**Hand-over after the toolroom visit**

The customer makes injection moulds. They need a CNC die-sinking EDM machine to sink cavities in hardened steel, partly overnight with nobody present. We plan 50 machines a year.

**Work**
- Moulds measure up to 700 x 450 x 200 mm and weigh up to 500 kg.
- Electrodes with holders weigh up to 40 kg and are up to 250 mm long. They must fit above the tallest mould.
- The electrode must reach any point of a 450 x 350 mm area and travel 300 mm vertically.
- Sinking depth must repeat within 0.01 mm.
- Roughing needs at least 40 A in the gap. Finishing needs a setting of 2 A or less.
- The tallest mould must lie under at least 50 mm of the shop's mineral dielectric oil.

**Handling**
- Moulds slide on from a trolley at the front. With the tank open, nothing there may stand more than 25 mm above the table.
- The customer keeps their clamps for 14 mm T-slots and their 54 mm square electrode holders.

**Site**
- The bay is 2.2 m wide and 2.8 m deep, and the crane passes at 3.0 m. The machine must stay inside at every end of travel. Only the control panel with its support may reach into the aisle.
- The floor takes 5.5 t in all, with oil and mould.
- Supply is 400 V three-phase, fused at 25 A, and air at 6 bar.

**Safety**
- Low oil, hot oil or a flame must stop the sparks without an operator.
- Stored voltage must fall below 60 V within 5 s of switching off (EN 60204-1).

**Maker**
We are a machine-tool builder with our own machining and sheet-metal shop. No press tools or casting dies will be made for this machine.

## Design

**What loads a machine that hardly touches its work**

Sparks exert almost no force, so weight, oil and acceleration set the loads. The largest are the 500 kg mould, the 40 kg electrode and the oil against the tank. I also allow for a 200 N push on the control panel. I take travels of 500, 400 and 350 mm and a table of 800 x 500 mm, which leaves room for clamps.

**Which slide carries the mould**

A cross table would stack two slides under mould and tank. Its 400 mm of Y travel would also push the tank front, now 80 mm behind the apron's face, 120 mm out in front of it. So table and tank move only in X. A ram on the column moves in Y and carries the head, in which the quill moves in Z.

The price is overhang. The quill's axis lies 670 mm ahead of the front ram blocks, which stand 620 mm from the rear pair. Quill and electrode weigh about 840 + 390 = 1230 N and lift the rear pair with 1230 x 670 / 620 = 1330 N, before the weights of head and ram are counted. Preloaded size 35 guides hold the ram both ways.

Bed, column, saddle, table, ram, head and quill are GJL-300 iron. The T-shaped bed stands on six M24 screws.

**One feed drive for three axes**

Each axis has a 750 W servo of 2.4 N m on a 32 x 5 ball screw: 2π x 2.4 x 0.9 / 0.005 = 2700 N. A lead of 10 would halve that to 1360 N, barely above the 1230 N of quill and electrode if the balancing air failed. In X, about 460 kg of saddle, table and tank, 500 kg of mould and 250 kg of oil still accelerate at 2700 / 1210 = 2.2 m/s², before the screw's own inertia is counted.

Two air cylinders, 40 mm with 12 mm rods, balance the quill. They pull on 2 x 1144 mm², so 1230 N needs 5.4 bar. The Z motor has a brake, and a linear scale reads the quill directly for depth.

**Keeping the spark current out of the quill**

A 22.1 mm plate of G10 laminate separates the quill from the stainless chuck plate. The chuck plate's screws end 12 mm short of the metal above, so they do not bridge it. A bought pneumatic chuck takes the 54 mm holders.

**A tank front that drops to table height**

The upper rim stands at 1152 mm and the table at 820 mm. A single panel would have to drop 320 mm from a foot no higher than the fixed wall's rim at 812 mm. That puts its foot at 492 mm, 78 mm below the deck. I split the front into two telescoping tiers that drop 160 and 320 mm. Both stop 25 mm above the deck plate, which spares fingers but not a hand, for which ISO 13854 asks 100 mm. A safety edge under the tiers must stop the door; it is not in the model yet.

Oil 370 mm deep presses on the front with 850 x 9.81 x 0.37² / 2 x 1.13 = 650 N. Hollow seals are squeezed by 2 mm between the tiers, and five pairs of hooks hold each tier's foot against the wall inside it.

Two separate air cylinders could let the door rack, because its lifting points are 1248 mm apart. One geared motor therefore turns two Tr16 x 4 screws through a cross shaft. Their lead angle of about 5 degrees makes them self-locking.

**Where 295 litres go**

Before table and mould take their share, the tank holds about 1.128 x 0.705 x 0.370 m = 0.294 m³. A sliding weir sets the level, and oil returns by gravity through a gutter. The reservoir must therefore lie low and have a large surface. Its settling room has 1.0 m², so its level swings by up to about 295 mm.

Laid across the back of a 1600 mm wide body, 1.0 m² would be 630 mm deep and bring the machine to 2850 mm, which is too long. I put it beside the column, under the pumps and filters, and the electrical cabinet on the other side. The filter pump delivers 110 l/min at 2 bar and the fill pump takes 100, so the clean room stays full until the filters clog. The pressure at which to change them is still to be set.

**Current in steps**

One large resistor would give one current. Six switched branches of 6.8 ohm each pass (80 - 25) / 6.8 = 8.1 A. A 250 V ignition branch adds (250 - 25) / 150 = 1.5 A and stays on alone for finishing. Each main resistor gives off 8.1² x 6.8 = 446 W of its rated 500 W, in a duct with its own fan. At 10% more voltage that becomes (88 - 25)² / 6.8 = 584 W, and in a shorted gap 80² / 6.8 = 941 W. Larger resistors or a limit on the pulses' duty must cover both.

Oil level, oil temperature and resistor temperature switches lie in series with the gap contactors' coils. The flame sensor acts through the safety relay.

**Making fifty a year without dies**

Castings are made from foam patterns, stress-relieved and milled. Most of their seats are raised 5 mm, which keeps the milled areas small, and the guide seats are ground. Open rooms and core windows let the sand out.

Covers are 1.9 mm sheet and the tank is 3 mm. Both are laser-cut, bent and powder-coated, so flanges need relieved corners. Motor brackets, tail brackets and nut housings are milled from C45 to one pattern for all axes. Rims, posts and small bars are sawn from stock.

Guides, screws, servos, bearings, cable chains, pumps, filters, cooler, chuck, transformer, amplifiers and screen are bought.

**Order of assembly**

1. Level the bed. Fit plinth, X guides, drive and saddle, then gutter and cable chain.
2. Fit the console arm and apron.
3. Lower the tank with its door drive 15 mm to the right and slide it left, so that its fill elbow passes under the chain's driver. The table then clamps the tank's bare floor to the saddle.
4. Bolt and dowel the column. Add ram, head, quill and chuck, then the covers.
5. Set the cabinet, with its mounting plate wired, and the oil unit in place. Set the console on its post last.

**Check against the brief**

- Reach: met, 500 x 400 mm and 350 mm vertically.
- Mould size: met, table 800 x 500 mm with five 14 mm slots.
- Mould and electrode weight: the drives have the force for the weights. The oil's pull on a large electrode leaving its cavity is still to be worked out. Deflection under full load and the chuck's hold are to be tested.
- Room for electrodes: met. The chuck takes the 54 mm holders, and its seats stand 544 mm above the table, where 450 is needed.
- Depth within 0.01 mm: to be tested.
- Current: met by calculation, 50 A for roughing and 1.5 A for finishing.
- Oil cover: met. The raised weir stands 280 mm above the table, so 80 mm covers the tallest mould.
- Front edge when open: met, 12 mm above the table.
- Bay: met in work, about 1975 mm wide with the table at its far left, 2504 deep and 2690 high. Missed with a cabinet door open, about 2450 mm wide, and with the control panel turned to the right, about 2380 mm. Four leaves of about 315 mm must replace the two cabinet doors: 2450 - 315 = 2135 mm. Their posts, locks, seals and narrower air filters are still to be laid out.
- Floor load: met on an estimate of 3.8 t with oil, plus 0.54 t of mould and electrode.
- Supply: met in running, 8.7 A for the transformer + 5.4 A for pumps and cooler + 0.9 A for the 24 V supply = 15 A. The transformer's inrush is to be tested, and so are balance and chuck at the lowest air pressure: the balance alone needs 5.4 of the 6 bar.
- Safety stops: provided, to be tested, but missed for low oil if the weir is set less than 65 mm above the mould's top, because the level switch rides on the weir and trips 15 mm under its crest. A sensor for the weir's height must keep the sparks off unless the weir stands at least that high.
- Discharge: met by calculation for the gap supplies, to be tested for the servo amplifiers. At 20% more capacitance and 10% more voltage, the main supply's 44 mF across a single 330 ohm resistor would take 0.053 x 330 x ln(90 / 60) = 7.1 s. Each of its two capacitors therefore has such a resistor, which halves that to about 3.5 s. The ignition supply, 0.47 mF across 4700 ohm, takes 0.00056 x 4700 x ln(280 / 60) = 4.1 s with the same tolerances.

Weak spots, accepted where no change is named:
- The 33 mm fill hose bends at 125 mm in the X chain, under four diameters. Its maker must rate it for that radius in motion.
- Nothing catches drips under the tank door. Trays below deck height must catch them over the whole X travel, also beside the body and off the way covers, and drain to a can, to keep the floor from getting slippery and leave the 25 mm for fingers.
- The door passes the console by an estimated 15 mm at the end of X, and by 8 mm at worst. The panel's support and stops must be laid out anew, to keep it inside the bay's width, clear of the trolley and 120 mm from the door, as ISO 13854 asks for an arm.
- The X motor comes out only after part of the deck and apron is removed.

The model below does not show these changes yet. All of them hold up its release.

design.py (build123d, millimetres) builds the pieces and their assembly, and ends with product, the parts list, where each made piece names the folder of its shop programs. Its other words: bodies: what moves as one, the first standing still; joins: how the copies of a body hold; joints: a tree, each at 0 in the pose drawn; stops: copies that meet at the end of a range; couples: gears, screws, belts and cables; followers: pushed along until they touch; cables: drawn only; order: each copy with the way it comes from, and how far; show: about six seconds of the product at work; slings: cloth or cord fast to two bodies; bends: pressed aside as the other moves; carries: the load of its use; yearly: how many are made in a year; spec: the ratings, loads, sizes and flows of such a product; drives: what moves each axis; tools: tool points with their payload; harnesses: wires and cables with their ends, holds and runs, cut to length; fills: oil, gas, sand, potting or vacuum in a vessel, not drawn. Part 1 of 12:

FILE: design.py
"""CNC die-sinking EDM machine: table and tank travel in X, the ram in Y, the quill in Z."""
from math import atan2, copysign, cos, degrees, hypot, pi, prod, radians, sin, tan

from build123d import *


# Datum of all one-off pieces: the middle of the apron's front face, on the floor.
# Repeated pieces, the feed drive, the arm and the console have datums of their own.

# Stock
SKIN = 1.9  # covers, 14 gauge
PLATE = 3.04  # tank, reservoir and plinth, 11 gauge
THIN = 0.91
PANEL_T = 2.66
QUARTER_T = 6.35
BRIDGE_T = 15.88
LUG_T = 19.05
WALL, RIB, DECK, PAD = 16, 13, 22, 5  # castings: outer wall, rib, top wall, raised pad
CLOTH, END_FRAME = 1, 4.76  # bellows: wall, and the frame in each cuff
CAST_R, NARROW_R, CAST_FILLET, SPOT_FACE = 20, 12, 8, 2  # castings: corners of rooms and of narrow ones, other inside corners, seats of screw heads
FIT, LEAD_IN = 0.02, 1  # interference of a press fit or play of a dowel; chamfer of a bore
PAD_RIM = 3  # by which a machined pad is wider than what stands on it
VENT, VENT_PITCH = (110, 6), (140, 16)  # slots in the rear panels
CABLE_PORT = 70

# Body
HALF = 800
DEPTH = 2220
PLINTH_Z = (5, 85)
PLINTH_Y = (45, 2150)
PLINTH_HALF = 798
PLINTH_FLANGE = 40
SILL = PLINTH_Z[1]
CROSS_Y, TIE_X, TIE_PLATE = (915, 1915), 300, 120  # plinth's arms to the bed
APRON_TOP = 568
NOTCH_X = 681
NOTCH_Y = 140
NOTCH_Z = (157, 372)
WINDOW_HALF = 720
WINDOW_Y = (200, 660)
DECK_FRONT = 145
SOCKET_HOLE, KEY_HOLE = 56, 14  # over the levelling screws, and over the screws of the apron's sides

# Travels
X_TRAVEL = 500
Y_TRAVEL = 400
Z_TRAVEL = 350
OVERRUN, TRIP = 3, 1  # past the end of the travel: to the buffer, and to where the limit switch trips
DOOR_TRAVEL = 320  # both tiers stop 25 over the deck, the gap of ISO 13854 for a finger
MIDDLE_TRAVEL = 160
WEIR_TRAVEL = 180
DRAIN_TRAVEL = 30

# Linear guides, ISO 12090: rail width, height, length; block width, length, top, clearance, holes across and along, thread
GUIDE_35 = dict(w=34, h=29, length=1240, block_w=100, block_l=112, top=48, clear=7.5, across=82, along=62, d=10)
GUIDE_30 = dict(w=28, h=26, length=840, block_w=60, block_l=98, top=45, clear=6, across=40, along=40, d=8)
RAIL_PITCH = 80
RAIL_SINK = 12
RAIL_SEAT, DATUM_EDGE, BLOCK_GRIP = 30, 14, 18  # half a rail's seat, the ridge that a block is set against, iron under a block's screws
BLOCK_SEAT, DATUM_H = 46, 6  # half the length of a block's seat, and the height of its ridge
OILER_SEAT = (34, 16)  # half sizes

# Feed drive, alike on all axes: z runs along the screw to the motor from the fixed bearing's shoulder, y away from the base
SCREW_D = 32
LEAD = 5
JOURNAL_D = 20
STUB_D = 17
BEARING_D, BEARING_W = 47, 14  # 7204 and 6204
TO_BASE = 55
TO_CARRIAGE = 63
BRACKET_HALF = 50
BRACKET_TOP = 45
BRACKET_L = 115
CAP_T = 14
BUFFER_T = 15
TAIL_T = 30
TAIL_TOP = 35
NUT_D, NUT_L, NUT_FLANGE, NUT_CIRCLE = 50, 70, 12, 65  # DIN 69051 nut 32
SERVO, SERVO_SPIGOT, SERVO_CIRCLE, SERVO_SHAFT = 80, 70, 90, 19  # servo flange 80
SHOULDER_D = 40
COUPLING_ROOM = 50
SPIGOT_DEPTH = 4
TAIL_SHOULDER = 12
CAP_D, CAP_BORE, CAP_PILOT, SHAFT_SEAL = 80, 34, (52, 2), (42, 7)  # DIN 3760 seal 32 x 42 x 7
CAP_NIP = 0.2  # the cap's flange stands off the bracket, so that its screws clamp the outer rings
COUPLING_WINDOW = ((-26, 26), (2 * BEARING_W + 5, BRACKET_L - 18), 10)
HOUSING_HALF = 45
HOUSING_FOOT = 42
HOUSING_SEAT = 32  # half its length
BRACKET_SEATS = ((-70, BRACKET_L + PAD_RIM), (-TAIL_T - PAD_RIM, 45))
BRACKET_SINK, TAIL_SINK = 30, 20
COUPLING_LID_LAP = (5, 14)
BRACKET_DOWELS, TAIL_DOWELS = ([(s * x, -TO_BASE, z) for s in (-1, 1)] for x, z in ((40, 57), (20, -TAIL_T / 2)))
SMALL_DOWEL, DOWEL = (8, 24), (12, 50)  # ISO 2338

# Cable chains: x runs from the fixed end to the bend, z towards the moving run.
# Width, height, bend radius, link pitch, the two runs, y of the driver's foot; count and pitch of the teeth that the cables are tied to at its ends,
# and how far outside the middle of the links these lie
CHAINS = {"X": dict(w=90, h=50, r=125, pitch=56, fixed=170, moving=190, foot=95, teeth=(5, 15), comb=18),
          "Y": dict(w=82, h=35, r=150, pitch=46, fixed=360, moving=150, foot=-83, teeth=(5, 13.5), comb=9),
          "Z": dict(w=50, h=26, r=100, pitch=36, fixed=340, moving=240, foot=45, teeth=(4, 8.5), comb=6)}
CHAIN_END, CHAIN_SCREW_X, SHOE_T = 45, 30, 7
COMB = dict(length=20, t=3, tie=12, gap=4)  # the gap keeps a shoe's comb off the links in the overrun
X_DRIVER_L, X_DRIVER_PITCH = 326, 190  # its length, and that between its screws
CHAIN_CHEEK = 3.5
CHAIN_BAR = 6
CHAIN_PLAY = 0.2
CHAIN_SHELVES = {"X": dict(span=(18, 315), leg=50, seat=((30, 245), (-80, -30))), "Y": dict(span=(0, 400), leg=8, seat=((40, 360), (-30, 16))),
                 "Z": dict(span=(-33, CHAIN_END), leg=14)}
DRIVER_LEG = 40
DRIVER_SEATS = {"Y": (-44, 0), "Z": (-41, -13)}  # from the top of the chain's moving end

# Bed, saddle and table
TABLE_Y = 430
TABLE_SIZE = (800, 500)
TABLE_TOP = 820
SLOT_PITCH = 100
BED_FOOT = 30
BED_TOP = 470
BED_FRONT = (165, 695)
BED_HALF = 320
BED_REAR = 2010
FEET = [(s * x, y) for x, y in ((540, 128), (640, 732), (240, 2047)) for s in (-1, 1)]
X_RAILS = (TABLE_Y - 170, TABLE_Y + 170)
X_BLOCKS = (-240, 240)
TROUGH_HALF = 70
TROUGH_PORT = 640
EARTH_AT = (850, 190)
EARTH_SEAT = 44
BED_CORNER, BED_NECK_R = 10, 40
BED_BAYS = 4
FOOT_LUG = (90, 76)
LEVELLING_PAD = dict(d=80, rim=14, top_d=50, h=24, socket=24.5, floor=18)
TIE_SEAT = (45, 25)  # how high it reaches, and how deep into the wall
PIVOT_SEAT = ((595, 710), 30)
BED_HOLES = {"side": (110, 300), "front": (150, 230), "rear": (260, 240)}  # core holes: diameter, height
TROUGH_HOLE = 50
X_CABLE_WAY = dict(x=480, z=300, length=230)
HOSE_WINDOW = ((BED_FRONT[1] + 12, 915), (238, 362), 15)
SADDLE_HALF = 350
SADDLE_Y = (207, 653)
SADDLE_Z = (BED_TOP + GUIDE_35["top"], 727)
SADDLE_SOLE = BLOCK_GRIP + SPOT_FACE
SADDLE_BODY = (240, 620)
SADDLE_RIB = (103, 117)
SADDLE_BOSS = dict(y=160, size=(36, 56), r=12)
SHAFT_NOTCH = (16, 12)  # half width, corner radius
SLING_HOLE = (80, 630)  # diameter, height
TABLE_ROOMS = dict(count=3, pitch=215, half=(80, 160))
TABLE_SINK = 40
TABLE_SLAB = 50
TABLE_RING = (16, 2.5)
TABLE_DOWELS = [(s * 320, TABLE_Y + s * 175) for s in (-1, 1)]
T_SLOT = [(7, 0), (7, 15), (12, 15), (12, 24.5)]  # ISO 299 T-slot 14: half widths and depths
WAY_BELLOWS_L = WINDOW_HALF - SADDLE_HALF
WAY_CUFF = (212, 35)
WAY_HEM = -35
WAY_FRAME_FOOT = (12, 8)
BELLOWS_PLATE_Z = (BED_TOP - 45, APRON_TOP - 3)
GUTTER_X = (-315, 545)
GUTTER_Y = (800, 925)
GUTTER_Z = (BED_TOP + 6, APRON_TOP)
STRAP_X = 220
STRAP_T = 6
STRAP_HALF = 20
STRAP_Y = (GUTTER_Y[0] - 40, GUTTER_Y[1] - 10)
DECK_SLOT = ((-X_TRAVEL / 2 - 60, X_TRAVEL / 2 + 60), (WINDOW_Y[1] - 20, GUTTER_Y[1] - 45), 10)
SPOUT_L = 55
RETURN_X = 450
RETURN_Z = GUTTER_Z[0] + 45
SPOUT, RETURN_PIPE = (100, 60), (160, 80)  # EN 10219 hollow sections
PIPE_WALL = 3

# Column and ram
COLUMN_HALF = 260
COLUMN_Y = (930, 2000)
COLUMN_SOLE = 30
COLUMN_SEAT = 38
COLUMN_TOP = 1404
DOWELS = [(-290, 1100), (290, 1830)]
COLUMN_TAIL = COLUMN_Y[1] + 70
Y_TROUGH = 1225
COLUMN_BAYS = 3
COLUMN_WINDOW = dict(size=(170, 400), z=870, r=60)
COLUMN_REAR_WINDOW = ((-130, 130), (620, 1120), 60)
TAIL_ROOM_X = (86, 180)
GUARD_SEAT = 40
Y_RAILS = (-135, 135)
Y_RAIL_MIDDLE = 1435
Y_BLOCKS = (1300, 1920)
RAM_Y = (803, 2010)
RAM_Z = (COLUMN_TOP + GUIDE_35["top"], 2110)
RAM_HALF = 150
RAM_FLANGE = 192
RAM_SOLE = 25
SLEEVE_Y = (RAM_Y[0], 1245)
RAM_PORT = (1420, 1900)
RISER_Y = 900
RAM_BULKHEAD = 30
WIPER_T = 3
COVER_BRACKETS = (1060, 1585, 1870)
COVER_BRACKET = (10, (1240, 1380))  # half thickness, height
RAM_TAIL_TOP = 1720
RAM_ROOF = (10, 18)  # upright thickness of the sloping wall at its two ends
RAM_TOP_WINDOWS = dict(half=112, y=((850, 1150), (1258, 1480), (1670, 1975)), r=10, down_to=1670)
BULKHEAD_WINDOW = ((-85, 85), (1560, 2020), 40)
RAM_TAIL_HOLE = (140, 1590)  # diameter, height
RAM_SIDE_HOLES = (180, ((1025, 1820), (1480, 1720)))
RAM_PORT_D = 100
RISER_HALF, RISER_R, RISER_SLOT = 40, 20, 165  # opening in the roof and the ram's cover for the cables to the head
LAMP_GROOVE = (7, 14, 95)  # in the side of the nose, for the lamp's lead: depth, width, length
WIPER_H = 18

# Column covers
NOSE_Y = 805
NOSE_HALF = 200
SKIRT_Z = 1225
LAMP_X = (NOSE_HALF, 248)
LAMP_Y = (NOSE_Y + 1, NOSE_Y + 23)
LAMP_Z = (1262, 1318)
LAMP_OUTLET = dict(y=822, d=7, length=9)
COVER_HALF = 331
COVER_Y = (915, 2128)
CHEEK_X = 204
CHEEK_ANGLE = 33
CHEEK_Y = COVER_Y[0] - (COVER_HALF - CHEEK_X) * tan(radians(CHEEK_ANGLE))
CHEEKS = {"Lower": (SKIRT_Z, 1448), "Middle": (1451, 1528), "Upper": (1531, 2059)}
RIM_Z = 2062
EAVE_Z = 2095
ROOF_ANGLE = 15
EAVE_X = COVER_HALF + 2 * SKIN
RIDGE_Z = EAVE_Z + (EAVE_X - CHEEK_X) * tan(radians(ROOF_ANGLE))
NOSE_RETURN = 50
COVER_RETURN = 30
GUARD_FOOT = (100, 36)  # half width, depth
AIR_HOLE = 40
MOTOR_VENTS = (3, 8, 1400)  # columns, rows, height

# Head
QUILL_Y = 630
HEAD_HALF = 173
HEAD_Z = (1531, 2504)
HEAD_FACE = 735
FRONT_HALF = 182
FRONT_Y = (445, 475)
GROOVE_HALF = 160
GROOVE_Y = 528
STEP_Y = (758, 785)
STEP_HALF = 200
CAGE_REAR = 1218
CAGE_Z = (2140, 2505)
CAGE_HOLE = 17
CAGE_PITCH = (42, 38.5)
CAGE_MIDDLE = 1013
CAGE_ROWS = 9
CAGE_RETURNS = (22, 28)
CAP_HALF = 67
CAP_Y = (515, 680)
CAP_TOP = 2690
CAP_FOOT, CAP_LEDGE = 24, 12
Z_RAILS = (-120, 120)
Z_RAIL_MIDDLE = 1955
Z_BLOCKS = (1960, 2280)
QUILL_HALF = 85
QUILL_Z = (1454, 2345)
WING_HALF = 152
WING_T = 25
WING_Y = HEAD_FACE - GUIDE_30["top"]
WING_Z = (Z_BLOCKS[0] - 55, QUILL_Z[1])
QUILL_FLOOR = 25
QUILL_HOLES = dict(d=50, y=QUILL_Y - 20, z=(1600, 2120))
SPINE_Z = 1880
QUILL_OPEN_Z = SPINE_Z - 15
SCALE_X = 163
SCALE_Z = (1860, 2360)
HEAD_PORT = (125, 2440)
HEAD_PORT_D = 48
HEAD_ROOMS = dict(side=25, middle=55, side_bays=4, spine_bays=2, spine_wall=25)  # half widths and counts
HEAD_SINK = 30
HEAD_EYE_THREAD = 12
HEAD_EYE = (0, 760, HEAD_Z[1])
HEAD_DOWELS = [(-78, RAM_Y[0], 1660), (78, RAM_Y[0], 1980)]
Z_SEAT = 24
Z_SEAT_TOP = 2380
BALANCE_AT, BALANCE_TOP, BALANCE_SQUARE, BALANCE_L, BALANCE_OUT = (125, 620), 2383, 54, 405, 12  # ISO 21287 cylinder 40 x 360
HANGER_T = 30
HANGER_NOSE = 32
BALANCE_LUG = (50, 25)
BALANCE_LUG_SINK = 30
QUILL_PORT = 50
QUILL_EYES = dict(room=(38, 18), bar=10, t=14, z=(2240, 2040, 1840))  # cast in a corner, they keep lead and hose off the screw
LIMIT_HOLE = (22, 32)  # cast through the spine for a Z limit switch's lead and plug: diameter, and how far from the switch
LEAD_LUG_AT = (15, -5)
CABLE_LUG_T = 2
CHUCK_RING = (12, 2)
G_EIGHTH, G_QUARTER, G_HALF, G_ONE = (9.73, 0.907), (13.16, 1.337), (20.96, 1.814), (33.25, 2.309)  # ISO 228: diameter, pitch
FOOT_HALF = 120
FOOT_H = 34
QUILL_CUFF = 112
QUILL_BELLOWS_L = HEAD_Z[0] - SKIN - QUILL_Z[0]
INSULATOR_HALF = 80
INSULATOR_Z = 1430
INSULATOR_SINK = 15
INSULATOR_DOWELS, CHUCK_DOWELS = ([(s * x, s * y) for s in (-1, 1)] for x, y in ((64, 0), (40, -18)))
CHUCK_PLATE_HALF = 50
CHUCK_Z = 1410
CHUCK_D = 90
CHUCK_H = 40

# Work tank
TANK_HALF = 567
TANK_Y = (104, 885)
TANK_FOOT = 583
TIER_STEP = 12
TANK_IN = TANK_HALF - PLATE
FLOOR_Z = SADDLE_Z[1] + PLATE
LOW_RIM = 812
HIGH_RIM = 1145
BACK_Y = 812
DUCT_Y = 720
MIDDLE_Z = (755, 985)
MIDDLE_END = 445
UPPER_Z = (916, 1152)
UPPER_END = 620
RIM_H = 16
UPPER_HALF = TANK_HALF + 2 * TIER_STEP
UPPER_Y = TANK_Y[0] - 2 * TIER_STEP
BOX_X = (410, 680)
BOX_Y = 480
BOX_Z = (668, 1215)
BOX_SLOT = (440, 596)
BOX_SLOT_TOP = 1200
CATCH_Y = 168
CATCH_H = 15
CATCH_T = 8
CATCH_HALF = 30
SEAL_T = 11  # squeezed by 2 between the tiers
SEAL_H = 12
SEAL_BUTT = 1  # by which the strips' ends and the middle tier's edges press into the post seals
HOOK = dict(length=60, t=8, h=13, base=5, tongue=3.4, lead=2)
HOOK_PAIR = HOOK["h"] + HOOK["base"] + 1  # height of two hooks in each other
HOOK_PITCH, HOOK_Y = 290, 370
TIER_RIB = (45, 4.76)
POST_SEAL_T = 24
POST_SEAL_Y = (MIDDLE_END - 6, BOX_Y - 2)
RIM_END = POST_SEAL_Y[0] - 2
POST_SEAL_Z = (680, HIGH_RIM)
POST_SEAL_WALL, POST_SEAL_GROOVE = 2.5, 2.4
WEDGE_T = 7.94
WEDGE_Y = (409, 425)
WEDGE_RAMP = (6, 45)
WEDGE_TOP = MIDDLE_Z[0] + 9
TIER_PAD = (80, WEDGE_TOP - MIDDLE_Z[0], 8.7)
TIER_PAD_X = 450
TIER_PAD_Y = (CATCH_Y, 290)
BOX_FLOOR = BOX_Z[0] + PLATE
BOX_CEILING = BOX_Z[1] - PLATE
BOX_POST = 15
BOX_POST_Y = (508, 871)
BOX_COVER_RETURN = 12
LIFT_X = 624
LIFT_Y = 530
ROD_Y = 590
ROD_D = 20
GEARBOX = 50
LIFT_D, LIFT_LEAD, SHAFT_AF = 16, 4, 12  # Tr16 x 4
SHAFT_Z = BOX_FLOOR + GEARBOX / 2
CARRIAGE_Z = (1060, 1170)
CARRIAGE_FOOT, CARRIAGE_LEG_Y = 1010, ROD_Y - 24  # the leg that holds the lower ball bush
DOOR_PAD_T, DOOR_PAD_Y, DOOR_PAD_Z = 7.94, (BOX_Y + 12, UPPER_END - 5), (1070, UPPER_Z[1])
BRIDGE_Z = 1170
BRIDGE_PLAN = ((BOX_X[0] + PLATE, LIFT_X + 26), (BOX_Y + 20, UPPER_END))
CARRIAGE_X, CARRIAGE_Y = (UPPER_HALF + DOOR_PAD_T, LIFT_X + 25), (BOX_Y + 17, UPPER_END - 2)
CARRIAGE_SINK = 40
CARRIAGE_STEP = (CARRIAGE_X, (CARRIAGE_Y[0], CARRIAGE_LEG_Y), (CARRIAGE_FOOT, CARRIAGE_Z[0]))
BALL_BUSH, LIFT_BUSH_D, LIFT_NUT_D, STOP_SLEEVE = (32, 42), 16, 26, (42, 4)  # LM20; tube and its wall
BUSH_LANDS, BUSH_MOUTH = (13, 5), 32.2  # under and over the ball bushes; the lower one's way in
BUSH_Z = (CARRIAGE_FOOT + BUSH_LANDS[0], CARRIAGE_Z[1] - BUSH_LANDS[1] - BALL_BUSH[1])
SWITCH_Y = UPPER_END + 12
DOOR_SLOW = 5  # the lower switch slows the door before its stop; a key reaches its screws over the stop sleeve
CLIP_T, CLIP_GROOVE = 1.2, (33.7, 1.3)  # DIN 472 circlip 32 and its groove
CLIP_Z = [z + by for z in BUSH_Z for by in (-CLIP_GROOVE[1], BALL_BUSH[1])]
WEIR_Y = (648, 818)
WEIR_Z = (890, 1100)
WEIR_LAP = 13
WEIR_X = (-TANK_HALF - 0.1 - PLATE, -TANK_HALF - 0.1)
WEIR_HOOD_X, WEIR_HOOD_TOP, WEIR_HOOD_IN = -630, WEIR_Z[1] + 40, 9
LEVEL_SWITCH_AT, LEVEL_TONGUE = (-528, 683), 15
SPILL_SLOT = ((424, 554), (WEIR_Z[1] + 10, WEIR_Z[1] + 30))  # in the tank's back, inside each box
OVERFLOW_WINDOW = ((BACK_Y - 70, TANK_Y[1] - 12), (BOX_FLOOR, BOX_FLOOR + 38), 5)
SCUPPER = ((690, 790), (FLOOR_Z - 30, FLOOR_Z + 30), 10)
TIER_NOTCH = ((BOX_Y + 25, UPPER_END + 20), (UPPER_Z[0] - 20, DOOR_PAD_Z[0] - 30), 10)
TANK_HOLES = dict(shaft=22, drain=40, fill=34, sensor=18.5, flush=22, float=34)
KNOB_X = -642
KNOB_Z = 1158
WEIR_GUIDE = ((-8, 0), (-12, 8), (-215, 215))
SLIDER_T = 12
SLIDER_SIZE = (36, 25)
CHUTE_CORNER, CHUTE_TOP = (-650, WEIR_Y[0] - 17), WEIR_Z[0] + 10
WEIR_ARM = dict(x=KNOB_X - 14, z=(WEIR_HOOD_TOP - 45, WEIR_HOOD_TOP - 5), ear=35, top=KNOB_Z + 10)
SLOT_PLATE_X, SLOT_PLATE_Z = (KNOB_X - 20, KNOB_X + 24), (948, 1188)
LEVEL_SCALE_W = 16
KNOB_THREAD = 6
WEIR_REBATE = ((-3.3, 0), (-0.2, WEIR_GUIDE[1][1]), WEIR_GUIDE[2])
DRAIN_AT = (490, 765)
SHELF_Z = 1125
DRAIN_SHELF_Y, DRAIN_ROD_HOLE = (DRAIN_AT[1] - 35, BACK_Y), 18
DRAIN_PLUG = dict(tip=(30, -8), neck=(36, 3), rim=(60, 9), boss=(22, 14), top=30, tapped=18)  # diameters and heights
FILL_AT = (0, 768)
RISER_BORE, RISER_THREAD, RISER_RUN_OUT = 28, 20, 28
SPOUT_Y = 845
MANIFOLD_Y = (690, 808)
MANIFOLD_Z = 1172
NOZZLE_Y = (722, 776)
SENSOR_Y = 650
MANIFOLD_X = (BOX_X[0] - 28, BOX_X[0])
MANIFOLD_H = 25
MANIFOLD_BEVEL = 3
GALLERY_X = BOX_X[0] - 17
GALLERY_D = 6
PLUG_THREAD, PORT_THREAD, HALF_THREAD, PORT_DEPTH = 8.5, 12.5, 14.5, 18.5  # ISO 1179 ports G1/8, G1/4, G1/2 and G1
LEVEL_TICKS = (WEIR_TRAVEL // 10 + 1, 10)
TICK_X = (KNOB_X + 9.5, KNOB_X + 16.5)
FLOAT_AT = (-510, 725)
DUCT_PORT = 300
BACK_PORT = 445
LINE_PORT = 50

# Electrical cabinet
CABINET_X = (-HALF, -365)
CABINET_Y = (900, DEPTH)
CABINET_TOP = 1835
JAMB = 30
CABINET_MIDDLE = sum(CABINET_Y) / 2
CABINET_FLOOR = SILL + PLATE
CABINET_CEILING = CABINET_TOP - PLATE
OPENING = (CABINET_Y[0] + JAMB, CABINET_Y[1] - JAMB)
BAR_W = 25
BAR_H = 12
LINTEL_Z = (1560, 1580)
LEAF_Z = (CABINET_FLOOR + BAR_H + 2, LINTEL_Z[0] - 2)
LEAF_GAP = 3.5
HINGE_IN = 11
LEAF_SWING = 105.5
HINGES = [(-HALF + HINGE_IN, OPENING[0] + LEAF_GAP + HINGE_IN), (-HALF + HINGE_IN, OPENING[1] - LEAF_GAP - HINGE_IN)]
HINGE_THREAD = 5
LINTEL_LAP = 12
MULLION = (40, 8)
INTERLOCK_W = 36
DOOR_SEAL, DOOR_SQUEEZE, STOP_LEG = (8, 14), 2, 16  # the seal's width and depth; leg of the angles behind it
STOP_X = -HALF + BAR_W - SKIN + DOOR_SEAL[1] - DOOR_SQUEEZE
LOCK_Y = 1525
LOCK_Z = (1237, 412)
LOCK_CAM = dict(face=-BAR_W - MULLION[1] - 0.2, t=3, half=9, reach=32, square=6.4, land=2, ramp=2.4)
GRILLE = (440, 177)
GRILLE_Y = (CABINET_MIDDLE - 315, CABINET_MIDDLE + 315)
GRILLE_Z = 277
EYES = [(-420, CABINET_Y[0] + 60), (-420, CABINET_Y[1] - 60)]
CHASSIS_X, CHASSIS_Y, CHASSIS_Z = -395, (950, 2170), (450, 1545)  # mounting plate
STANDOFF = 15
WIRE_DUCT = dict(w=40, h=60, t=2, slot=14, pitch=25, sill=10, bead=0.6, lid=1.5)
DIN_LENGTH = 550  # of the rails and the wire ducts
DUCT_Z = dict(top=1180, middle=880, lower=580)
DUCT_GAP = 2.5  # where two meet, for the skirt of the lid
STRIP_POLES = (30, 8.2)  # count and pitch of the terminals
FAN_X = (-660, -505)
FAN_Z = 1690
FAN_SLOT, FAN_SLOTS = (90, 6), (9, 10)  # size; count and pitch
RESISTOR_AT, RESISTOR_LIFT = (1880, 1343), 12  # middle of the bank, and the air gap behind it
HOT_DUCT_X, HOT_DUCT_Y, HOT_DUCT_Z = (-672, CHASSIS_X), (1596, 2164), (1266, 1486)  # round the resistors
HOT_DUCT_MOUTH, HOT_DUCT_FLANGE = 70, 22
HOT_FAN = dict(x=-565, side=200, depth=51, bore=190, holes=170)
HOT_FAN_SLOT, HOT_FAN_SLOTS = (72, 8), ((2, 78), (17, 11))  # size; count and pitch across and up
CABINET_HOLES = dict(isolator=12, mains=25.5, clinch=8.7, standoff=4.2, hinge=6.2, lock=16.3)
GRILLE_RIM = (16, 10)
DOOR_LIP = (12, 10)  # half width, and how much shorter than the door at each end
CHASSIS_FOOT = 30
ISOLATOR_AT = (-660, 1050)
MAINS_AT = (-660, 200)
TRANSFORMER_AT = (-570, 1880)
BASE_PORT = (-440, 300)  # cable port in the front wall, under the apron
PORTS = [(2070, 300), (2070, 1620), (1200, 1620)]  # cable ports in the back wall: to the oil unit, the Y drive and the head

# Pulse generator, about the middle of its board's underside with y upward
BOARD = (220, 160)
BOARD_T = 2
BOARD_R = 3
BOARD_HOLE = 3.2
CHANNEL_X = [23 * k - 34.5 for k in range(6)]
DIODE_X = (-86, -63)
LEG_Y, LEG_PITCH, LEG_HOLE, CASE_Y, CASE_SCREW_Y, CASE_T, THERMAL_PAD = 75, 5.45, 1.5, (84, 105), 99, 5, 0.3  # JEDEC TO-247
POWER_STUDS = {"80 V": (-88, 56), "0 V": (-59, 56), "electrode": (-88, -54), "work": (-60, -54)}
TERMINAL_Y = -14
TERMINAL_PINS = (-5.02, 4.5)
IGNITION_X = -71
SIGNAL_PLUGS = {"gates": (103, 24), "sparks": (24, -58), "meters": (-3.5, -46)}
SINK_Y = (BOARD[1] / 2 + 1, 231)
SINK_FOOT = PANEL_T - STANDOFF
SINK_BASE = 12
SINK_LEDGE = 30
FINS = dict(count=14, pitch=14, t=3.5, h=31)
SINK_H = SINK_BASE + FINS["h"]

# Gap supplies, about the lower edge of their heat sink with y upward
RECTIFIER_SINK_L = 180
MAIN_BRIDGE = dict(x=-3 * FINS["pitch"], y=45, size=(94, 54), foot=7, body=66, h=30, holes=80, pitch=25, rows=26)
SMALL_BRIDGE = dict(x=5 * FINS["pitch"], y=45, side=28.5, h=10, pitch=9, rows=20)
FLAT_TAB = (6.3, 0.8, 12)  # DIN 46244
CAN = dict(d=76, h=110, post_d=17, post_h=5, pitch=31.7)  # screw-terminal capacitor
CAN_Y = (-70, -180)
CAN_CLAMP = dict(t=1, h=20, holes=90, foot=12, angles=(90, 210, 330))
TERMINAL_DEPTH = 12
SPRING_WASHER = (12, 6.4, 0.5)  # DIN 137 M6, pressed flat
BUS_T = 1.9
BUS_X = (7, 33)
BUS_END = 10  # past the outer holes
BUS_STEP_Y = 5

# Oil unit
OIL_X = (340, 1002)
OIL_Y = (937, DEPTH - 2)
OIL_POST = 20
FASCIA_X = (338, 1036)
FASCIA_Y = (915, 935)
FASCIA_Z = (1376, 1541)
HOOD_X = (FASCIA_X[0], 743)
GAUGE_X = (797, 897, 978)
GAUGE_Z = 1458
GAUGE_CASE = 48
SUMP_X = (OIL_X[0] + PLATE, OIL_X[1] - 2 * PLATE)
SUMP_Y = (OIL_Y[0] + OIL_POST, 2500)
SUMP_FOOT = 9.53
SUMP_TOP = 580
CLEAN_TOP = 1000
BAFFLE_Y = 1850
CLEAN_Y = (BAFFLE_Y + 30, OIL_Y[1] - OIL_POST)
CLEAN_LEVEL = CLEAN_TOP - 40
LID_T = QUARTER_T
HATCH_LIP, HATCH_LAP, HATCH_GRIP = 20, 4, (100, 30)
LOW_SWITCH_AT, LOW_LEVEL = (950, 1590), 120  # stops the filter pump
CLEAN_SWITCH_AT = (788, 2150)  # stops the fill pump
FILTERS = [(510, 1130), (830, 1130), (830, 1430)]
FILTER_PUMP = (860, 1720)
FILL_PUMP = (870, 2025)
CHILLER = (545, 2025)
BOTTLE = (470, 1720)
LUBRICATOR = (470, 1420)
VALVE_BLOCK = (665, 1720)
LID_PORT = (620, 1540)
CLEAN_PORT = (760, 1910)
HOSE_Z = 520
HOSE_PORT = 90
HOSE_SEATS = {"fill": (15, 0, 33), "flush": (-27, 0, 12), "fire": (-14, -20, 12), "way oil": (-20, 20, 6)}  # place in the port, diameter
CLEAN_HOLE = 42
RETURN_SEAL = 4  # between the return pipe and its hole
BUNG_X = 900
BUNG_Z = 45
SIGHT_Z = 465  # the level with the work tank empty
SOCKET_D = 44
SOCKET_L = 25
MAIN_HOSE = 33
FLUSH_HOSE = 12
FILTER_TOP = 560
OIL_HOLES = dict(socket=34, key=50, pump=135, chiller=250)
SKID_W = 50
LID_LUG = (20, 30, 10)
LINK_X, LINK_MARGIN = 245, 10
OIL_VENTS = (4, 14, 1250)  # columns, rows, height
CHILLER_OPENING = (330, 324)
HOOD_FOOT = 24
HOOD_VENTS = dict(size=(130, 6), columns=(2, 150), rows=(18, 16))

# Valve block, about the middle of its underside
VALVE_BODY = (70, 156, 100)
VALVE_Y = dict(fill=-40, inlet=5, flush=50)
VALVE_Z = dict(fill=26, flush=35, inlet=73, branch=80.5)  # the two outlets, and the galleries to the fill and the flushing valve
VALVE_BOLT = (26, -66)
VALVE_SINK = 46
GAUGE_PORT_X = -12
INLET_DEPTH, OUTLET_DEPTH = 45, 53
# Cavities: ISO 7789 size 33, and sizes 10 and 08 with 7/8-14 and 3/4-16 UNF; depths of thread, side port and nose from the seat
CAVITIES = {"fill": dict(thread=(33, 2), core=31, tapped=17, step=38, nose=29, depth=50, way_out=25),
            "flush": dict(thread=(22.23, 1.814), core=20.5, tapped=15, step=24, nose=15.87, depth=34, way_out=GALLERY_D),
            "needle": dict(thread=(19.05, 1.588), core=17.5, tapped=13, step=21, nose=12.7, depth=29, way_out=GALLERY_D)}
CARTRIDGES = {"fill": dict(seat=20, lift=5, window=14, flats=38, stem=22, coil=(50, 60)),
              "flush": dict(seat=6, lift=3, window=6, flats=27, stem=13, coil=(38, 45)),
              "needle": dict(seat=6, lift=3, window=5, flats=22, stem=8)}
CARTRIDGE_HEAD = 12
POPPET_LAP = 1

# Console arm: x runs along it from the pivot
PIVOT = (700, 57)
ARM_SWING = -10
ARM_REACH = 362
ARM_W = 70
ARM_Z = (175, 363)
ARM_TIP = 243
ARM_KINK = 73
ARM_HOLES = {"Large": (86, 271, 89), "Middle": (209, 281, 65), "Small": (309, 290, 44)}  # place, height, outside of the tube
PIN_D = 30
BUSH_D = 36
BUSH_FLANGE = 3
PIVOT_GAP = (172, 376)
SLEEVE_WALL = 2.5
POST_WALL = 4
PIVOT_MARGIN = 10  # of the plate above and below the lugs
LUG_ROOT, LUG_R = 100, 34
ARM_STOP, ARM_STOP_ROOT = (60, 85), 30  # where along the arm it bears, and its width on the pivot plate
PIN_HEAD, PIN_PLAY = (38, 5), 0.04
BUSH_L = 30
ARM_TOP_START, ARM_CABLE_GAP, POST_CABLE_HOLE = 15, 1, 40

# Console: its datum lies on its underside
CONSOLE_Z = 1025
CONSOLE_TURN = -33
CONSOLE_HALF = 236
POST_OFF = 28
CONSOLE_Y = (-130, 75)
CONSOLE_KNEE = 42
CONSOLE_H = 510
CONSOLE_TILT = 17
SWIVEL_D = 40
SWIVEL_BUSH = 44
SWIVEL_H = 40
SWIVEL_WASHER = 3
SWIVEL_RANGE = (-5, 115)  # keeps the keyboard shelf out of the way of the tank
STOP_R = 28
STOP_TRACK = 5.2
SWIVEL_HUB_D = 76
POST_SPIGOT = dict(bore=24, collar=15, plug=15, thread=14)
CONSOLE_RETURN = 25
SCREEN_CUTOUT = (424, 320)
METER_LEAD = (8, -32)  # diameter and place of the hole
BUTTON_HOLE = 22.5  # IEC 60947 hole 22
CONSOLE_VENTS = dict(size=(80, 5), columns=(3, 110), rows=(5, 14, 420))
SHELF_LIP, SHELF_REAR = 11, -55
CRADLE_SIZE, CRADLE_SLOT = 42, (12, 7)
BEZEL = (470, 369)
DISPLAY = (390, 292)
SCREEN_UP = 262
METER_X = (-176, -82)
BUTTON_X = (132, 175)
CONTROLS_UP = 48
METER_WINDOW = (64, 32)
SHELF_Y = -285
PENDANT_X = -307
PENDANT_STOP = (26, 193)
CRADLE_Y = 20
CRADLE_Z = (286, 360)
CORD_Z = 92
PENDANT_T = 32
PENDANT_WINDOW = ((-33, 33), (155, 170))
PENDANT_KEY = (12, 11)
SCREEN_KEYS = ((203, 225), (-142, -50))
LEAD_PORT = (55, CONSOLE_Y[0], CONSOLE_KNEE / 2)
LEAD_HOLE = 20  # passes a USB or RJ45 plug

# Wiring
TIE_SLOT, TIE_PITCH = (8, 4), 14  # slots in a sheet, one on each side of a cable
TIE_MOUNT = dict(span=(-8, 18), base=4, h=13, bridge=12, tunnel=(6, 6), w=14, neck=9, screw=(6, 14))  # the bridge lies this far along the cable from the screw
TIE_RAIL = dict(length=2 * (CONSOLE_HALF - SKIN), w=20, slot=(12, 5), slots=(12, 36))
RISER_BRACKET = dict(x=(22, 75), end=938, z=(2150, 2190), lanes=(4, 16), middle=896)
CONSOLE_POLES = (16, 6.2)
# Cables and hoses: what each is, and its diameter. All jackets are oil-proof
CABLES = {"mains": ("4x4 rubber cable H07RN-F", 15),
          "motor": ("4x1 screened orange PUR chain cable", 8.5),
          "brake motor": ("6x1 screened orange PUR chain cable", 9.5),
          "encoder": ("6x0.25 screened twisted green PUR chain cable", 6),
          "scale": ("6x0.14 screened twisted PUR chain cable", 4.5),
          "sensor": ("3x0.34 PUR chain cable", 4.3),
          "valve": ("2x0.75 PUR cable", 5.5),
          "lamp": ("2x0.34 PUR cable", 4),
          "head": ("4x0.34 grey PUR chain cable", 5.5),
          "tank": ("8x0.34 grey PUR chain cable", 7),
          "door motor": ("6x0.75 screened orange PUR chain cable", 8),
          "gap": ("1x16 PUR chain cable", 10),
          "pump": ("4x1.5 PUR cable", 8),
          "chiller": ("4x2.5 PUR cable", 9.5),
          "oil": ("10x0.75 grey PUR cable", 9.5),
          "console": ("9x0.5 grey PUR robot cable", 8),
          "meters": ("3x0.34 screened PUR robot cable", 5),
          "link": ("Cat6 green PUR robot cable", 6.5),
          "patch": ("Cat6 green patch cable", 5.5),
          "gates": ("7x0.25 screened grey cable", 5.8),
          "sparks": ("4x0.25 screened twisted grey cable", 5),
          "interlock": ("6x0.34 yellow PUR cable", 5.5),
          "pendant": ("8x0.25 twisted PUR cable", 6),
          "usb": ("USB cable", 3),
          "air": ("PU hose 6x4 blue", 6)}

X, Y, Z = Vector(1, 0, 0), Vector(0, 1, 0), Vector(0, 0, 1)
CUT, KEEP = Mode.SUBTRACT, Mode.INTERSECT
SIDES = (-1, 1)
HERE = Location()
PITCH = {3: 0.5, 4: 0.7, 5: 0.8, 6: 1, 8: 1.25, 10: 1.5, 12: 1.75, 16: 2, 24: 3}
CORE = {3: 2.5, 4: 3.3, 5: 4.2, 6: 5, 8: 6.8, 10: 8.5, 12: 10.2, 16: 14, 24: 21, G_EIGHTH[0]: 8.8, G_QUARTER[0]: 11.8, G_HALF[0]: 19, G_ONE[0]: 30.75}
CLEARANCE = {3: 3.4, 4: 4.5, 5: 5.5, 6: 6.6, 8: 9, 10: 11, 12: 13.5, 16: 17.5}
COUNTERBORE = {3: 6.5, 4: 8, 5: 10, 6: 11, 8: 14, 10: 18, 12: 20, 16: 26}


# Patterns and places
def about(half, middle=0):
    return middle - half, middle + half


def mid(span):
    return sum(span) / 2


def extent(span):
    return span[1] - span[0]


def inset(span, by):
    return span[0] + by, span[1] - by


def row(count, pitch, middle=0):
    return [middle + (k - (count - 1) / 2) * pitch for k in range(count)]


def bays(span, count):
    """The rooms between the walls and ribs of a casting."""
    width = (extent(span) - 2 * WALL - (count - 1) * RIB) / count
    return [about(width / 2, at) for at in row(count, width + RIB, mid(span))]


def grid(xs, ys, zs):
    xs, ys, zs = (v if isinstance(v, (list, tuple)) else [v] for v in (xs, ys, zs))
    return [(x, y, z) for x in xs for y in ys for z in zs]


def circle_of(d, z, angles=(45, 135, 225, 315)):
    return [(d / 2 * cos(radians(a)), d / 2 * sin(radians(a)), z) for a in angles]


def rect(u, v, r=0):
    return [(u[0], v[0], r), (u[1], v[0], r), (u[1], v[1], r), (u[0], v[1], r)]


def thick(*cables):
    """The diameter of a bundle."""
    sizes = sorted(CABLES[name][1] for name in cables)
    return round(max(sum(sizes[-2:]), 1.2 * hypot(*sizes) * (len(sizes) > 2)), 1)


def both(half):
    """An outline completed by its mirror image."""
    return [*half, *[(-c[0], *c[1:]) for c in reversed(half)]]


def facing(at, way, x_dir=None):
    """The place at a point with its z along way."""
    return Plane(at, x_dir=x_dir or (Y if abs(way.X) > 0.5 else X), z_dir=way).location


# Features; each works on the part that is being built
def block(x, y, z, mode=Mode.ADD):
    with Locations((mid(x), mid(y), mid(z))):
        Box(*(abs(extent(s)) for s in (x, y, z)), mode=mode)


def rounds(d, starts, way, length, mode=Mode.ADD):
    with Locations([facing(at, way) for at in starts]):
        Cylinder(d / 2, length, align=(Align.CENTER, Align.CENTER, Align.MIN), mode=mode)


def disc(d, z, mode=Mode.ADD):
    rounds(d, [(0, 0, z[0])], Z, extent(z), mode)


def across(axis, at):
    """The sketch plane square to an axis; it is drawn on in (y, z), (x, z) or (x, y)."""
    return Plane.YZ.offset(at) if axis == X else Plane.XZ.offset(-at) if axis == Y else Plane.XY.offset(at)


def outline(plane, corners):
    with BuildSketch(plane) as sketch:
        Polygon(*[c[:2] for c in corners], align=None)
        for u, v, r in (c for c in corners if len(c) > 2 and c[2]):
            fillet(sketch.vertices().sort_by_distance((u, v, 0))[0], r)
    return sketch.sketch


def prism(axis, corners, span, mode=Mode.ADD):
    """An outline of corners (u, v) or (u, v, radius), extruded along an axis."""
    extrude(outline(across(axis, min(span)), corners), abs(extent(span)), dir=axis, mode=mode)


def turned(corners, mode=Mode.ADD):
    """An outline of (diameter, z), revolved about z."""
    revolve(outline(Plane.XZ, [(c[0] / 2, *c[1:]) for c in corners]), Axis.Z, mode=mode)


def hexagon(flats, z, mode=Mode.ADD):
    prism(Z, [c[:2] for c in circle_of(flats / cos(radians(30)), 0, range(0, 360, 60))], z, mode)


def windows(axis, middles, size, span, r=0, mode=CUT):
    """Like rectangles through a wall."""
    with BuildSketch(across(axis, min(span))) as sketch:
        with Locations(middles):
            RectangleRounded(*size, r) if r else Rectangle(*size)
    extrude(sketch.sketch, abs(extent(span)), dir=axis, mode=mode)


def vents(columns, rows, z, x, y):
    """A field of slots in a rear panel."""
    windows(Y, [(u, v) for u in row(columns, VENT_PITCH[0], x) for v in row(rows, VENT_PITCH[1], z)], VENT, y, 2)


def core(axis, corners, span, r=CAST_FILLET):
    """A cored room: an outline with round corners, filleted at both ends."""
    with BuildPart(mode=Mode.PRIVATE) as room:
        prism(axis, corners, span)
        fillet([edge for end in room.faces().filter_by(Axis((0, 0, 0), axis)) for edge in end.edges()], r)
    add(room.part, mode=CUT)


def dowel_holes(dowel, starts, way, fit):
    """Reamed holes for half a dowel each; a negative fit holds it."""
    rounds(dowel[0] + fit, starts, way, dowel[1] / 2 + 2, CUT)


def ring_seat(size):
    """Diameter and depth of the recess that squeezes an O-ring of this bore and cord by 0.5."""
    return size[0] + 2 * size[1], size[1] - 0.5


def ring_seats(size, starts, way):
    d, depth = ring_seat(size)
    rounds(d, starts, way, depth, CUT)


def folded(axis, line, span, t=SKIN, r=0):
    """Sheet bent along an axis. The line follows the face that is outside at the first bend; the inner radius is r, or the thickness in whole mm."""
    points, r = [Vector(*c) for c in line], r or round(t)
    ways = [(b - a).normalized() for a, b in zip(points, points[1:])]
    turns = [1 if a.cross(b).Z > 0 else -1 for a, b in zip(ways, ways[1:])]
    normals = [Z.cross(w) * turns[0] for w in ways]
    shifts = [normals[0], *[(a + b) / (1 + a.dot(b)) for a, b in zip(normals, normals[1:])], normals[-1]]
    radii = [(0, 0), *[(r + t, r) if turn == turns[0] else (r, r + t) for turn in turns], (0, 0)]
    near = [(p.X, p.Y, rr[0]) for p, rr in zip(points, radii)]
    far = [(p.X + s.X * t, p.Y + s.Y * t, rr[1]) for p, s, rr in zip(points, shifts, radii)]
    prism(axis, near + far[::-1], span)

def tray(x, y, z, base, flanges, t=SKIN):
    """A pan that fills a box: base names its flat face ("-y"), flanges its folded ones ("-x +x +z"). Corners are relieved."""
    spans, relief, gap = (x, y, z), round(t) + 1.5 * t, t + 0.3
    n, high = "xyz".index(base[1]), base[0] == "+"
    floor, rim = spans[n][high], spans[n][not high]
    has = {k: [sign + "xyz"[k] in flanges for sign in "-+"] for k in range(3) if k != n}
    a, b = has
    for k, along in ((a, b), (b, a)):
        bent, wall = ((spans[along][0] + has[along][0] * by, spans[along][1] - has[along][1] * by) for by in (relief, gap))
        line = [(spans[k][0], rim)] * has[k][0] + [(spans[k][0], floor), (spans[k][1], floor)] + [(spans[k][1], rim)] * has[k][1]
        if any(has[k]):
            folded((X, Y, Z)[along], [c if k < n else c[::-1] for c in line], bent, t)
        for side in (side for side in (0, 1) if has[k][side]):
            room = {n: (inset(spans[n], relief)[high], rim), k: (spans[k][side], inset(spans[k], t)[side]), along: wall}
            block(*(room[m] for m in range(3)))


def tie_slots(places, t, lanes=1, pitch=TIE_PITCH):
    """Slots through a sheet under z = 0, for ties round cables that run along x."""
    with Locations(places), GridLocations(0, pitch, 1, lanes + 1):
        block(about(TIE_SLOT[0] / 2), about(TIE_SLOT[1] / 2), (-t, 0), CUT)


def sockets(unit):
    """The sockets of a bought unit, each with its mouth at its place."""
    for kind, place in SOCKETS[unit].values():
        family, *sizes = kind.split()
        with Locations(place):
            if family in ROUND_SOCKETS:
                d, length, bore = ROUND_SOCKETS[family]
                disc(d, (-length, 0))
                disc(bore, (-5, 0), CUT)
                if family != "fitting":
                    disc(bore - 3, (-5, 0))  # the insert with the contacts
            elif family in FLAT_SOCKETS:
                rim, h, per_pin = FLAT_SOCKETS[family]
                w = rim + per_pin * prod(map(float, sizes))
                block(about(w / 2 + 1), about(h / 2 + 1), (-SOCKET_PROUD - 1, 0))
                block(about(w / 2), about(h / 2), (-SOCKET_PROUD, 0), CUT)
            elif family == "spade":
                with GridLocations(TAB_PITCH, 0, 2, 1):
                    block(about(float(sizes[0]) / 2), about(0.25), (-TAB_L - 1, 0))


def entries(unit, d=4):
    """The mouths of a bought unit's terminals."""
    with Locations(list(TERMINALS[unit].values())):
        disc(d, (-6, 0), CUT)


def pleats(length, count, cuff, fold):
    """One side of a bellows with a cuff at each end, as (across, along)."""
    step = (length - 2 * END_FRAME) / (2 * count)
    return [(cuff, 0), *[(fold if k % 2 else cuff, END_FRAME + k * step) for k in range(2 * count + 1)], (cuff, length)]


class Screws:
    """A set of like screws: where the heads bear, the way the shanks point, the thickness that they clamp, and the places at which the set repeats."""

    KINDS = {"Cap": "ISO4762", "Button": "ISO7380", "Hexagon": "ISO4017", "Set": "ISO4026"}
    fitted = {}

    def __init__(self, kind, d, length, heads, way, grip, places=(HERE,)):
        self.d, self.length, self.way, self.grip, self.places = d, length, way, grip, list(places)
        self.heads = [Vector(h) for h in heads]
        name = f"{kind} screw M{d}x{length}"
        earlier = [] if kind == "Captive" else Screws.fitted.setdefault(name, [])
        self.copies = []
        for place in self.places:
            self.copies.append([f"{name}-{len(earlier) + k + 1}" for k in range(len(heads))])
            earlier += [place * facing(h, -way) for h in self.heads]
        self.all = sum(self.copies, [])

    def bore(self, d, start, end, places):
        with Locations(list(places)):
            rounds(d, [h + self.way * start for h in self.heads], self.way, end - start, CUT)

    def clear(self, places=(HERE,), sink=0):
        """Clearance holes, counterbored so deep."""
        self.bore(CLEARANCE[self.d], 0, self.grip, places)
        if sink:
            self.bore(COUNTERBORE[self.d], -sink, 0, places)

    def tap(self, places=(HERE,)):
        """Tapped two pitches past the tip, and drilled two more."""
        self.bore(self.d, self.grip, self.length + 2 * PITCH[self.d], places)
        self.bore(CORE[self.d], self.grip, self.length + 4 * PITCH[self.d], places)

    def threads(self):
        """The tapped holes, as a bought unit lists them."""
        return [thread(self.d, PITCH[self.d], h + self.way * self.grip, h + self.way * (self.length + 2 * PITCH[self.d])) for h in self.heads]


def thread(d, pitch, start, end, male=False):
    return {"male": male, "d": d, "pitch": pitch, "from": list(start), "to": list(end)}


def tail_z(travel):
    """Where a feed drive's tail bracket begins."""
    return -(CAP_T + 2 * BUFFER_T + 2 * OVERRUN + NUT_L + travel)


def chain_end(chain):
    """Where along a cable chain its moving end lies."""
    start = chain["fixed"] - chain["moving"]
    return start, start + CHAIN_END


def shoe_top(chain):
    return 2 * chain["r"] + chain["h"] / 2 + CHAIN_PLAY + SHOE_T


def driver_seat(axis):
    return [shoe_top(CHAINS[axis]) + z for z in DRIVER_SEATS[axis]]


def branch_height(hose):
    """How far from its port a hose leaves an elbow or a tee."""
    return hose / 2 + 10


def on_chassis(y, z, out=0):
    return facing((CHASSIS_X - out, y, z), -X, -Y)


# Places of repeated pieces
TRAVELS = (X_TRAVEL, Y_TRAVEL, Z_TRAVEL)
NUT_HOME = -(CAP_T + BUFFER_T + OVERRUN)
HOUSING_MIDDLE = -(NUT_L + NUT_FLANGE) / 2
DRIVES = [facing((X_TRAVEL / 2 - NUT_HOME - HOUSING_MIDDLE, TABLE_Y, SADDLE_Z[0] - TO_CARRIAGE), X, Y),
          facing((0, 1800, RAM_Z[0] - TO_CARRIAGE), Y, -X), facing((0, QUILL_Y, 2385), Z, -X)]
NUTS = [d * Pos(0, 0, NUT_HOME - out) for d, out in zip(DRIVES, (X_TRAVEL / 2, 0, 0))]
TAILS = [d * Pos(0, 0, tail_z(t)) for d, t in zip(DRIVES, TRAVELS)]
TAIL_BEARINGS = [tail * Pos(0, 0, -TAIL_SHOULDER - BEARING_W) for tail in TAILS]
DRIVE_DOWELS = [place * facing(at, Y) for ends in zip(DRIVES, TAILS) for place, dowels in zip(ends, (BRACKET_DOWELS, TAIL_DOWELS)) for at in dowels]
FRAME_DOWELS = [Pos(*at, BED_TOP - DOWEL[1] / 2) for at in DOWELS] + [facing(at, Y) * Pos(0, 0, -DOWEL[1] / 2) for at in HEAD_DOWELS]
FRAME_DOWELS += [Pos(*at, SADDLE_Z[1] - DOWEL[1] / 2) for at in TABLE_DOWELS]
# A limit switch trips as the edge of the nut's housing, or of the door's carriage, reaches its middle
LIMIT_OFF = (NUT_L - NUT_FLANGE) / 2 + TRIP
LIMITS = [d * Pos(0, -TO_BASE, NUT_HOME + HOUSING_MIDDLE - out) for d, t in zip(DRIVES, TRAVELS) for out in (-LIMIT_OFF, t + LIMIT_OFF)]
LIMITS += [Pos(LIFT_X, SWITCH_Y, z) * Rot(180, 0, 0) for z in inset((CARRIAGE_FOOT - DOOR_TRAVEL + DOOR_SLOW, CARRIAGE_Z[1]), TRIP / 2)]
RAILS_35 = [Pos(0, y, BED_TOP) for y in X_RAILS] + [facing((x, Y_RAIL_MIDDLE, COLUMN_TOP), Z, Y) for x in Y_RAILS]
RAILS_30 = [facing((x, HEAD_FACE, Z_RAIL_MIDDLE), -Y, Z) for x in Z_RAILS]
BLOCKS_35 = [Pos(at) for at in grid(X_BLOCKS, X_RAILS, BED_TOP)] + [facing((x, y, COLUMN_TOP), Z, Y) for y in Y_BLOCKS for x in Y_RAILS]
BLOCKS_30 = [facing((x, HEAD_FACE, z), -Y, Z) for z in Z_BLOCKS for x in Z_RAILS]
TIE_PLATES = [facing((s * (BED_HALF + PAD), y, mid(PLINTH_Z)), X * s, Y * s) for s, y in ((-1, CROSS_Y[0]), (-1, CROSS_Y[1]), (1, CROSS_Y[0]))]
TIE_PLATES += [facing((s * TIE_X, BED_FRONT[0] - PAD, mid(PLINTH_Z)), -Y) for s in SIDES]
X_ENDS = [Pos(0, TABLE_Y, 0) * Rot(0, 0, turn) for turn in (180, 0)]
CHEEK_PLACES = {name: [Pos(0, 0, mid(z)) * Rot(0, turn, 0) for turn in (180, 0)] for name, z in CHEEKS.items()}
GABLES = [Pos(s * CHEEK_X, CHEEK_Y + SKIN / 2, 0) * Rot(0, 0, 90 - s * (90 - CHEEK_ANGLE)) for s in SIDES]
SLEEVES = [Pos(0, mid(SLEEVE_Y), 0) * Rot(0, 0, turn) for turn in (180, 0)]
HEAD_SIDES = [Pos(0, 0, mid(HEAD_Z)) * Rot(0, turn, 0) for turn in (180, 0)]
CAGE_SIDES = [Pos(0, 0, mid(CAGE_Z)) * Rot(0, turn, 0) for turn in (180, 0)]
CAP_HALVES = [Pos(0, mid(CAP_Y), HEAD_Z[1] + SKIN) * Rot(0, 0, turn) for turn in (180, 0)]
QUILL = Pos(0, QUILL_Y, 0)
QUILL_DOWELS = [QUILL * Pos(*at, z) for dowels, z in ((INSULATOR_DOWELS, QUILL_Z[0]), (CHUCK_DOWELS, INSULATOR_Z)) for at in dowels]
BALANCES = [Pos(s * BALANCE_AT[0], BALANCE_AT[1], BALANCE_TOP) for s in SIDES]
BALANCE_LUGS = [at * Pos(0, 0, -BALANCE_L - BALANCE_OUT) * Rot(0, 0, turn) for at, turn in zip(BALANCES, (180, 0))]
BALANCE_LUG_X = (QUILL_HALF + PAD - BALANCE_AT[0], 15)
REGULATOR = facing((-70, RAM_Y[0], 2200), Y, -X)
CHAIN_PLACES = {"X": facing((-345, 748, 276), Z, -X), "Y": facing((-238, 1290, 1600), Z, Y), "Z": facing((-BALANCE_AT[0], 495, 2380), X, -Z)}
# The links of the Z chain are screwed to its driver, and its shoe to the shelf
Z_LINKS = CHAIN_PLACES["Z"] * Pos(0, 0, CHAIN_PLAY + SHOE_T)
LINK_PLACES = {**CHAIN_PLACES, "Z": Z_LINKS}
Z_SHOE, Z_CHAIN = (Z_LINKS * Pos(s * chain_end(CHAINS["Z"])[0], 0, 2 * CHAINS["Z"]["r"]) * Rot(180, 0, 0) for s in SIDES)
DRIVER_SPANS = {axis: (chain_end(c)[1] - (X_DRIVER_L if axis == "X" else CHAIN_END), chain_end(c)[1]) for axis, c in CHAINS.items()}
SHELF_FEET = {"X": CHAIN_PLACES["X"].position.Y - BED_FRONT[1] - PAD, "Y": COLUMN_TOP - CHAIN_PLACES["Y"].position.Z,
              "Z": BALANCE_AT[1] - HANGER_NOSE - CHAIN_PLACES["Z"].position.Y}
WORK_LUG = facing((-105, SADDLE_BODY[1], 630), Y)
BED_LUG = facing((-BED_HALF - PAD, *EARTH_AT), -X, Z)
ELECTRODE_LUG = Pos(*LEAD_LUG_AT, INSULATOR_Z)
CABINET_LUG = Pos(-470, 1020, CABINET_FLOOR)
QUILL_BELLOWS = QUILL * Pos(0, 0, QUILL_Z[0])
WAY_BELLOWS = [end * facing((SADDLE_HALF, 0, SADDLE_Z[0]), X) for end in X_ENDS]
OUTER_FRAME = Pos(0, 0, END_FRAME - WAY_BELLOWS_L)  # a bellows as its outer frame sees it
LIFTS = [Pos(s * LIFT_X, LIFT_Y, 0) for s in SIDES]
CROSS_SHAFT = facing((0, LIFT_Y, SHAFT_Z), X)
LIFT_MOTOR = CROSS_SHAFT * Pos(0, 0, TANK_IN)
BUTTON_Z = (UPPER_Z[0] + CATCH_H / 2, UPPER_Z[1] - RIM_H - 1 - CATCH_H / 2)
TIER_BUTTONS = [facing((s * (UPPER_HALF - PLATE), CATCH_Y, z), X * s) for z in BUTTON_Z for s in SIDES]
CATCHES = [Pos(s * x, CATCH_Y, z) for x, z in ((TANK_HALF + CATCH_T / 2, MIDDLE_Z[1] - MIDDLE_TRAVEL - 2 * CATCH_H),
                                               (TANK_HALF + TIER_STEP - PLATE - CATCH_T / 2, MIDDLE_Z[1] - CATCH_H),
                                               (TANK_HALF + TIER_STEP + CATCH_T / 2, UPPER_Z[0] + CATCH_H)) for s in SIDES]
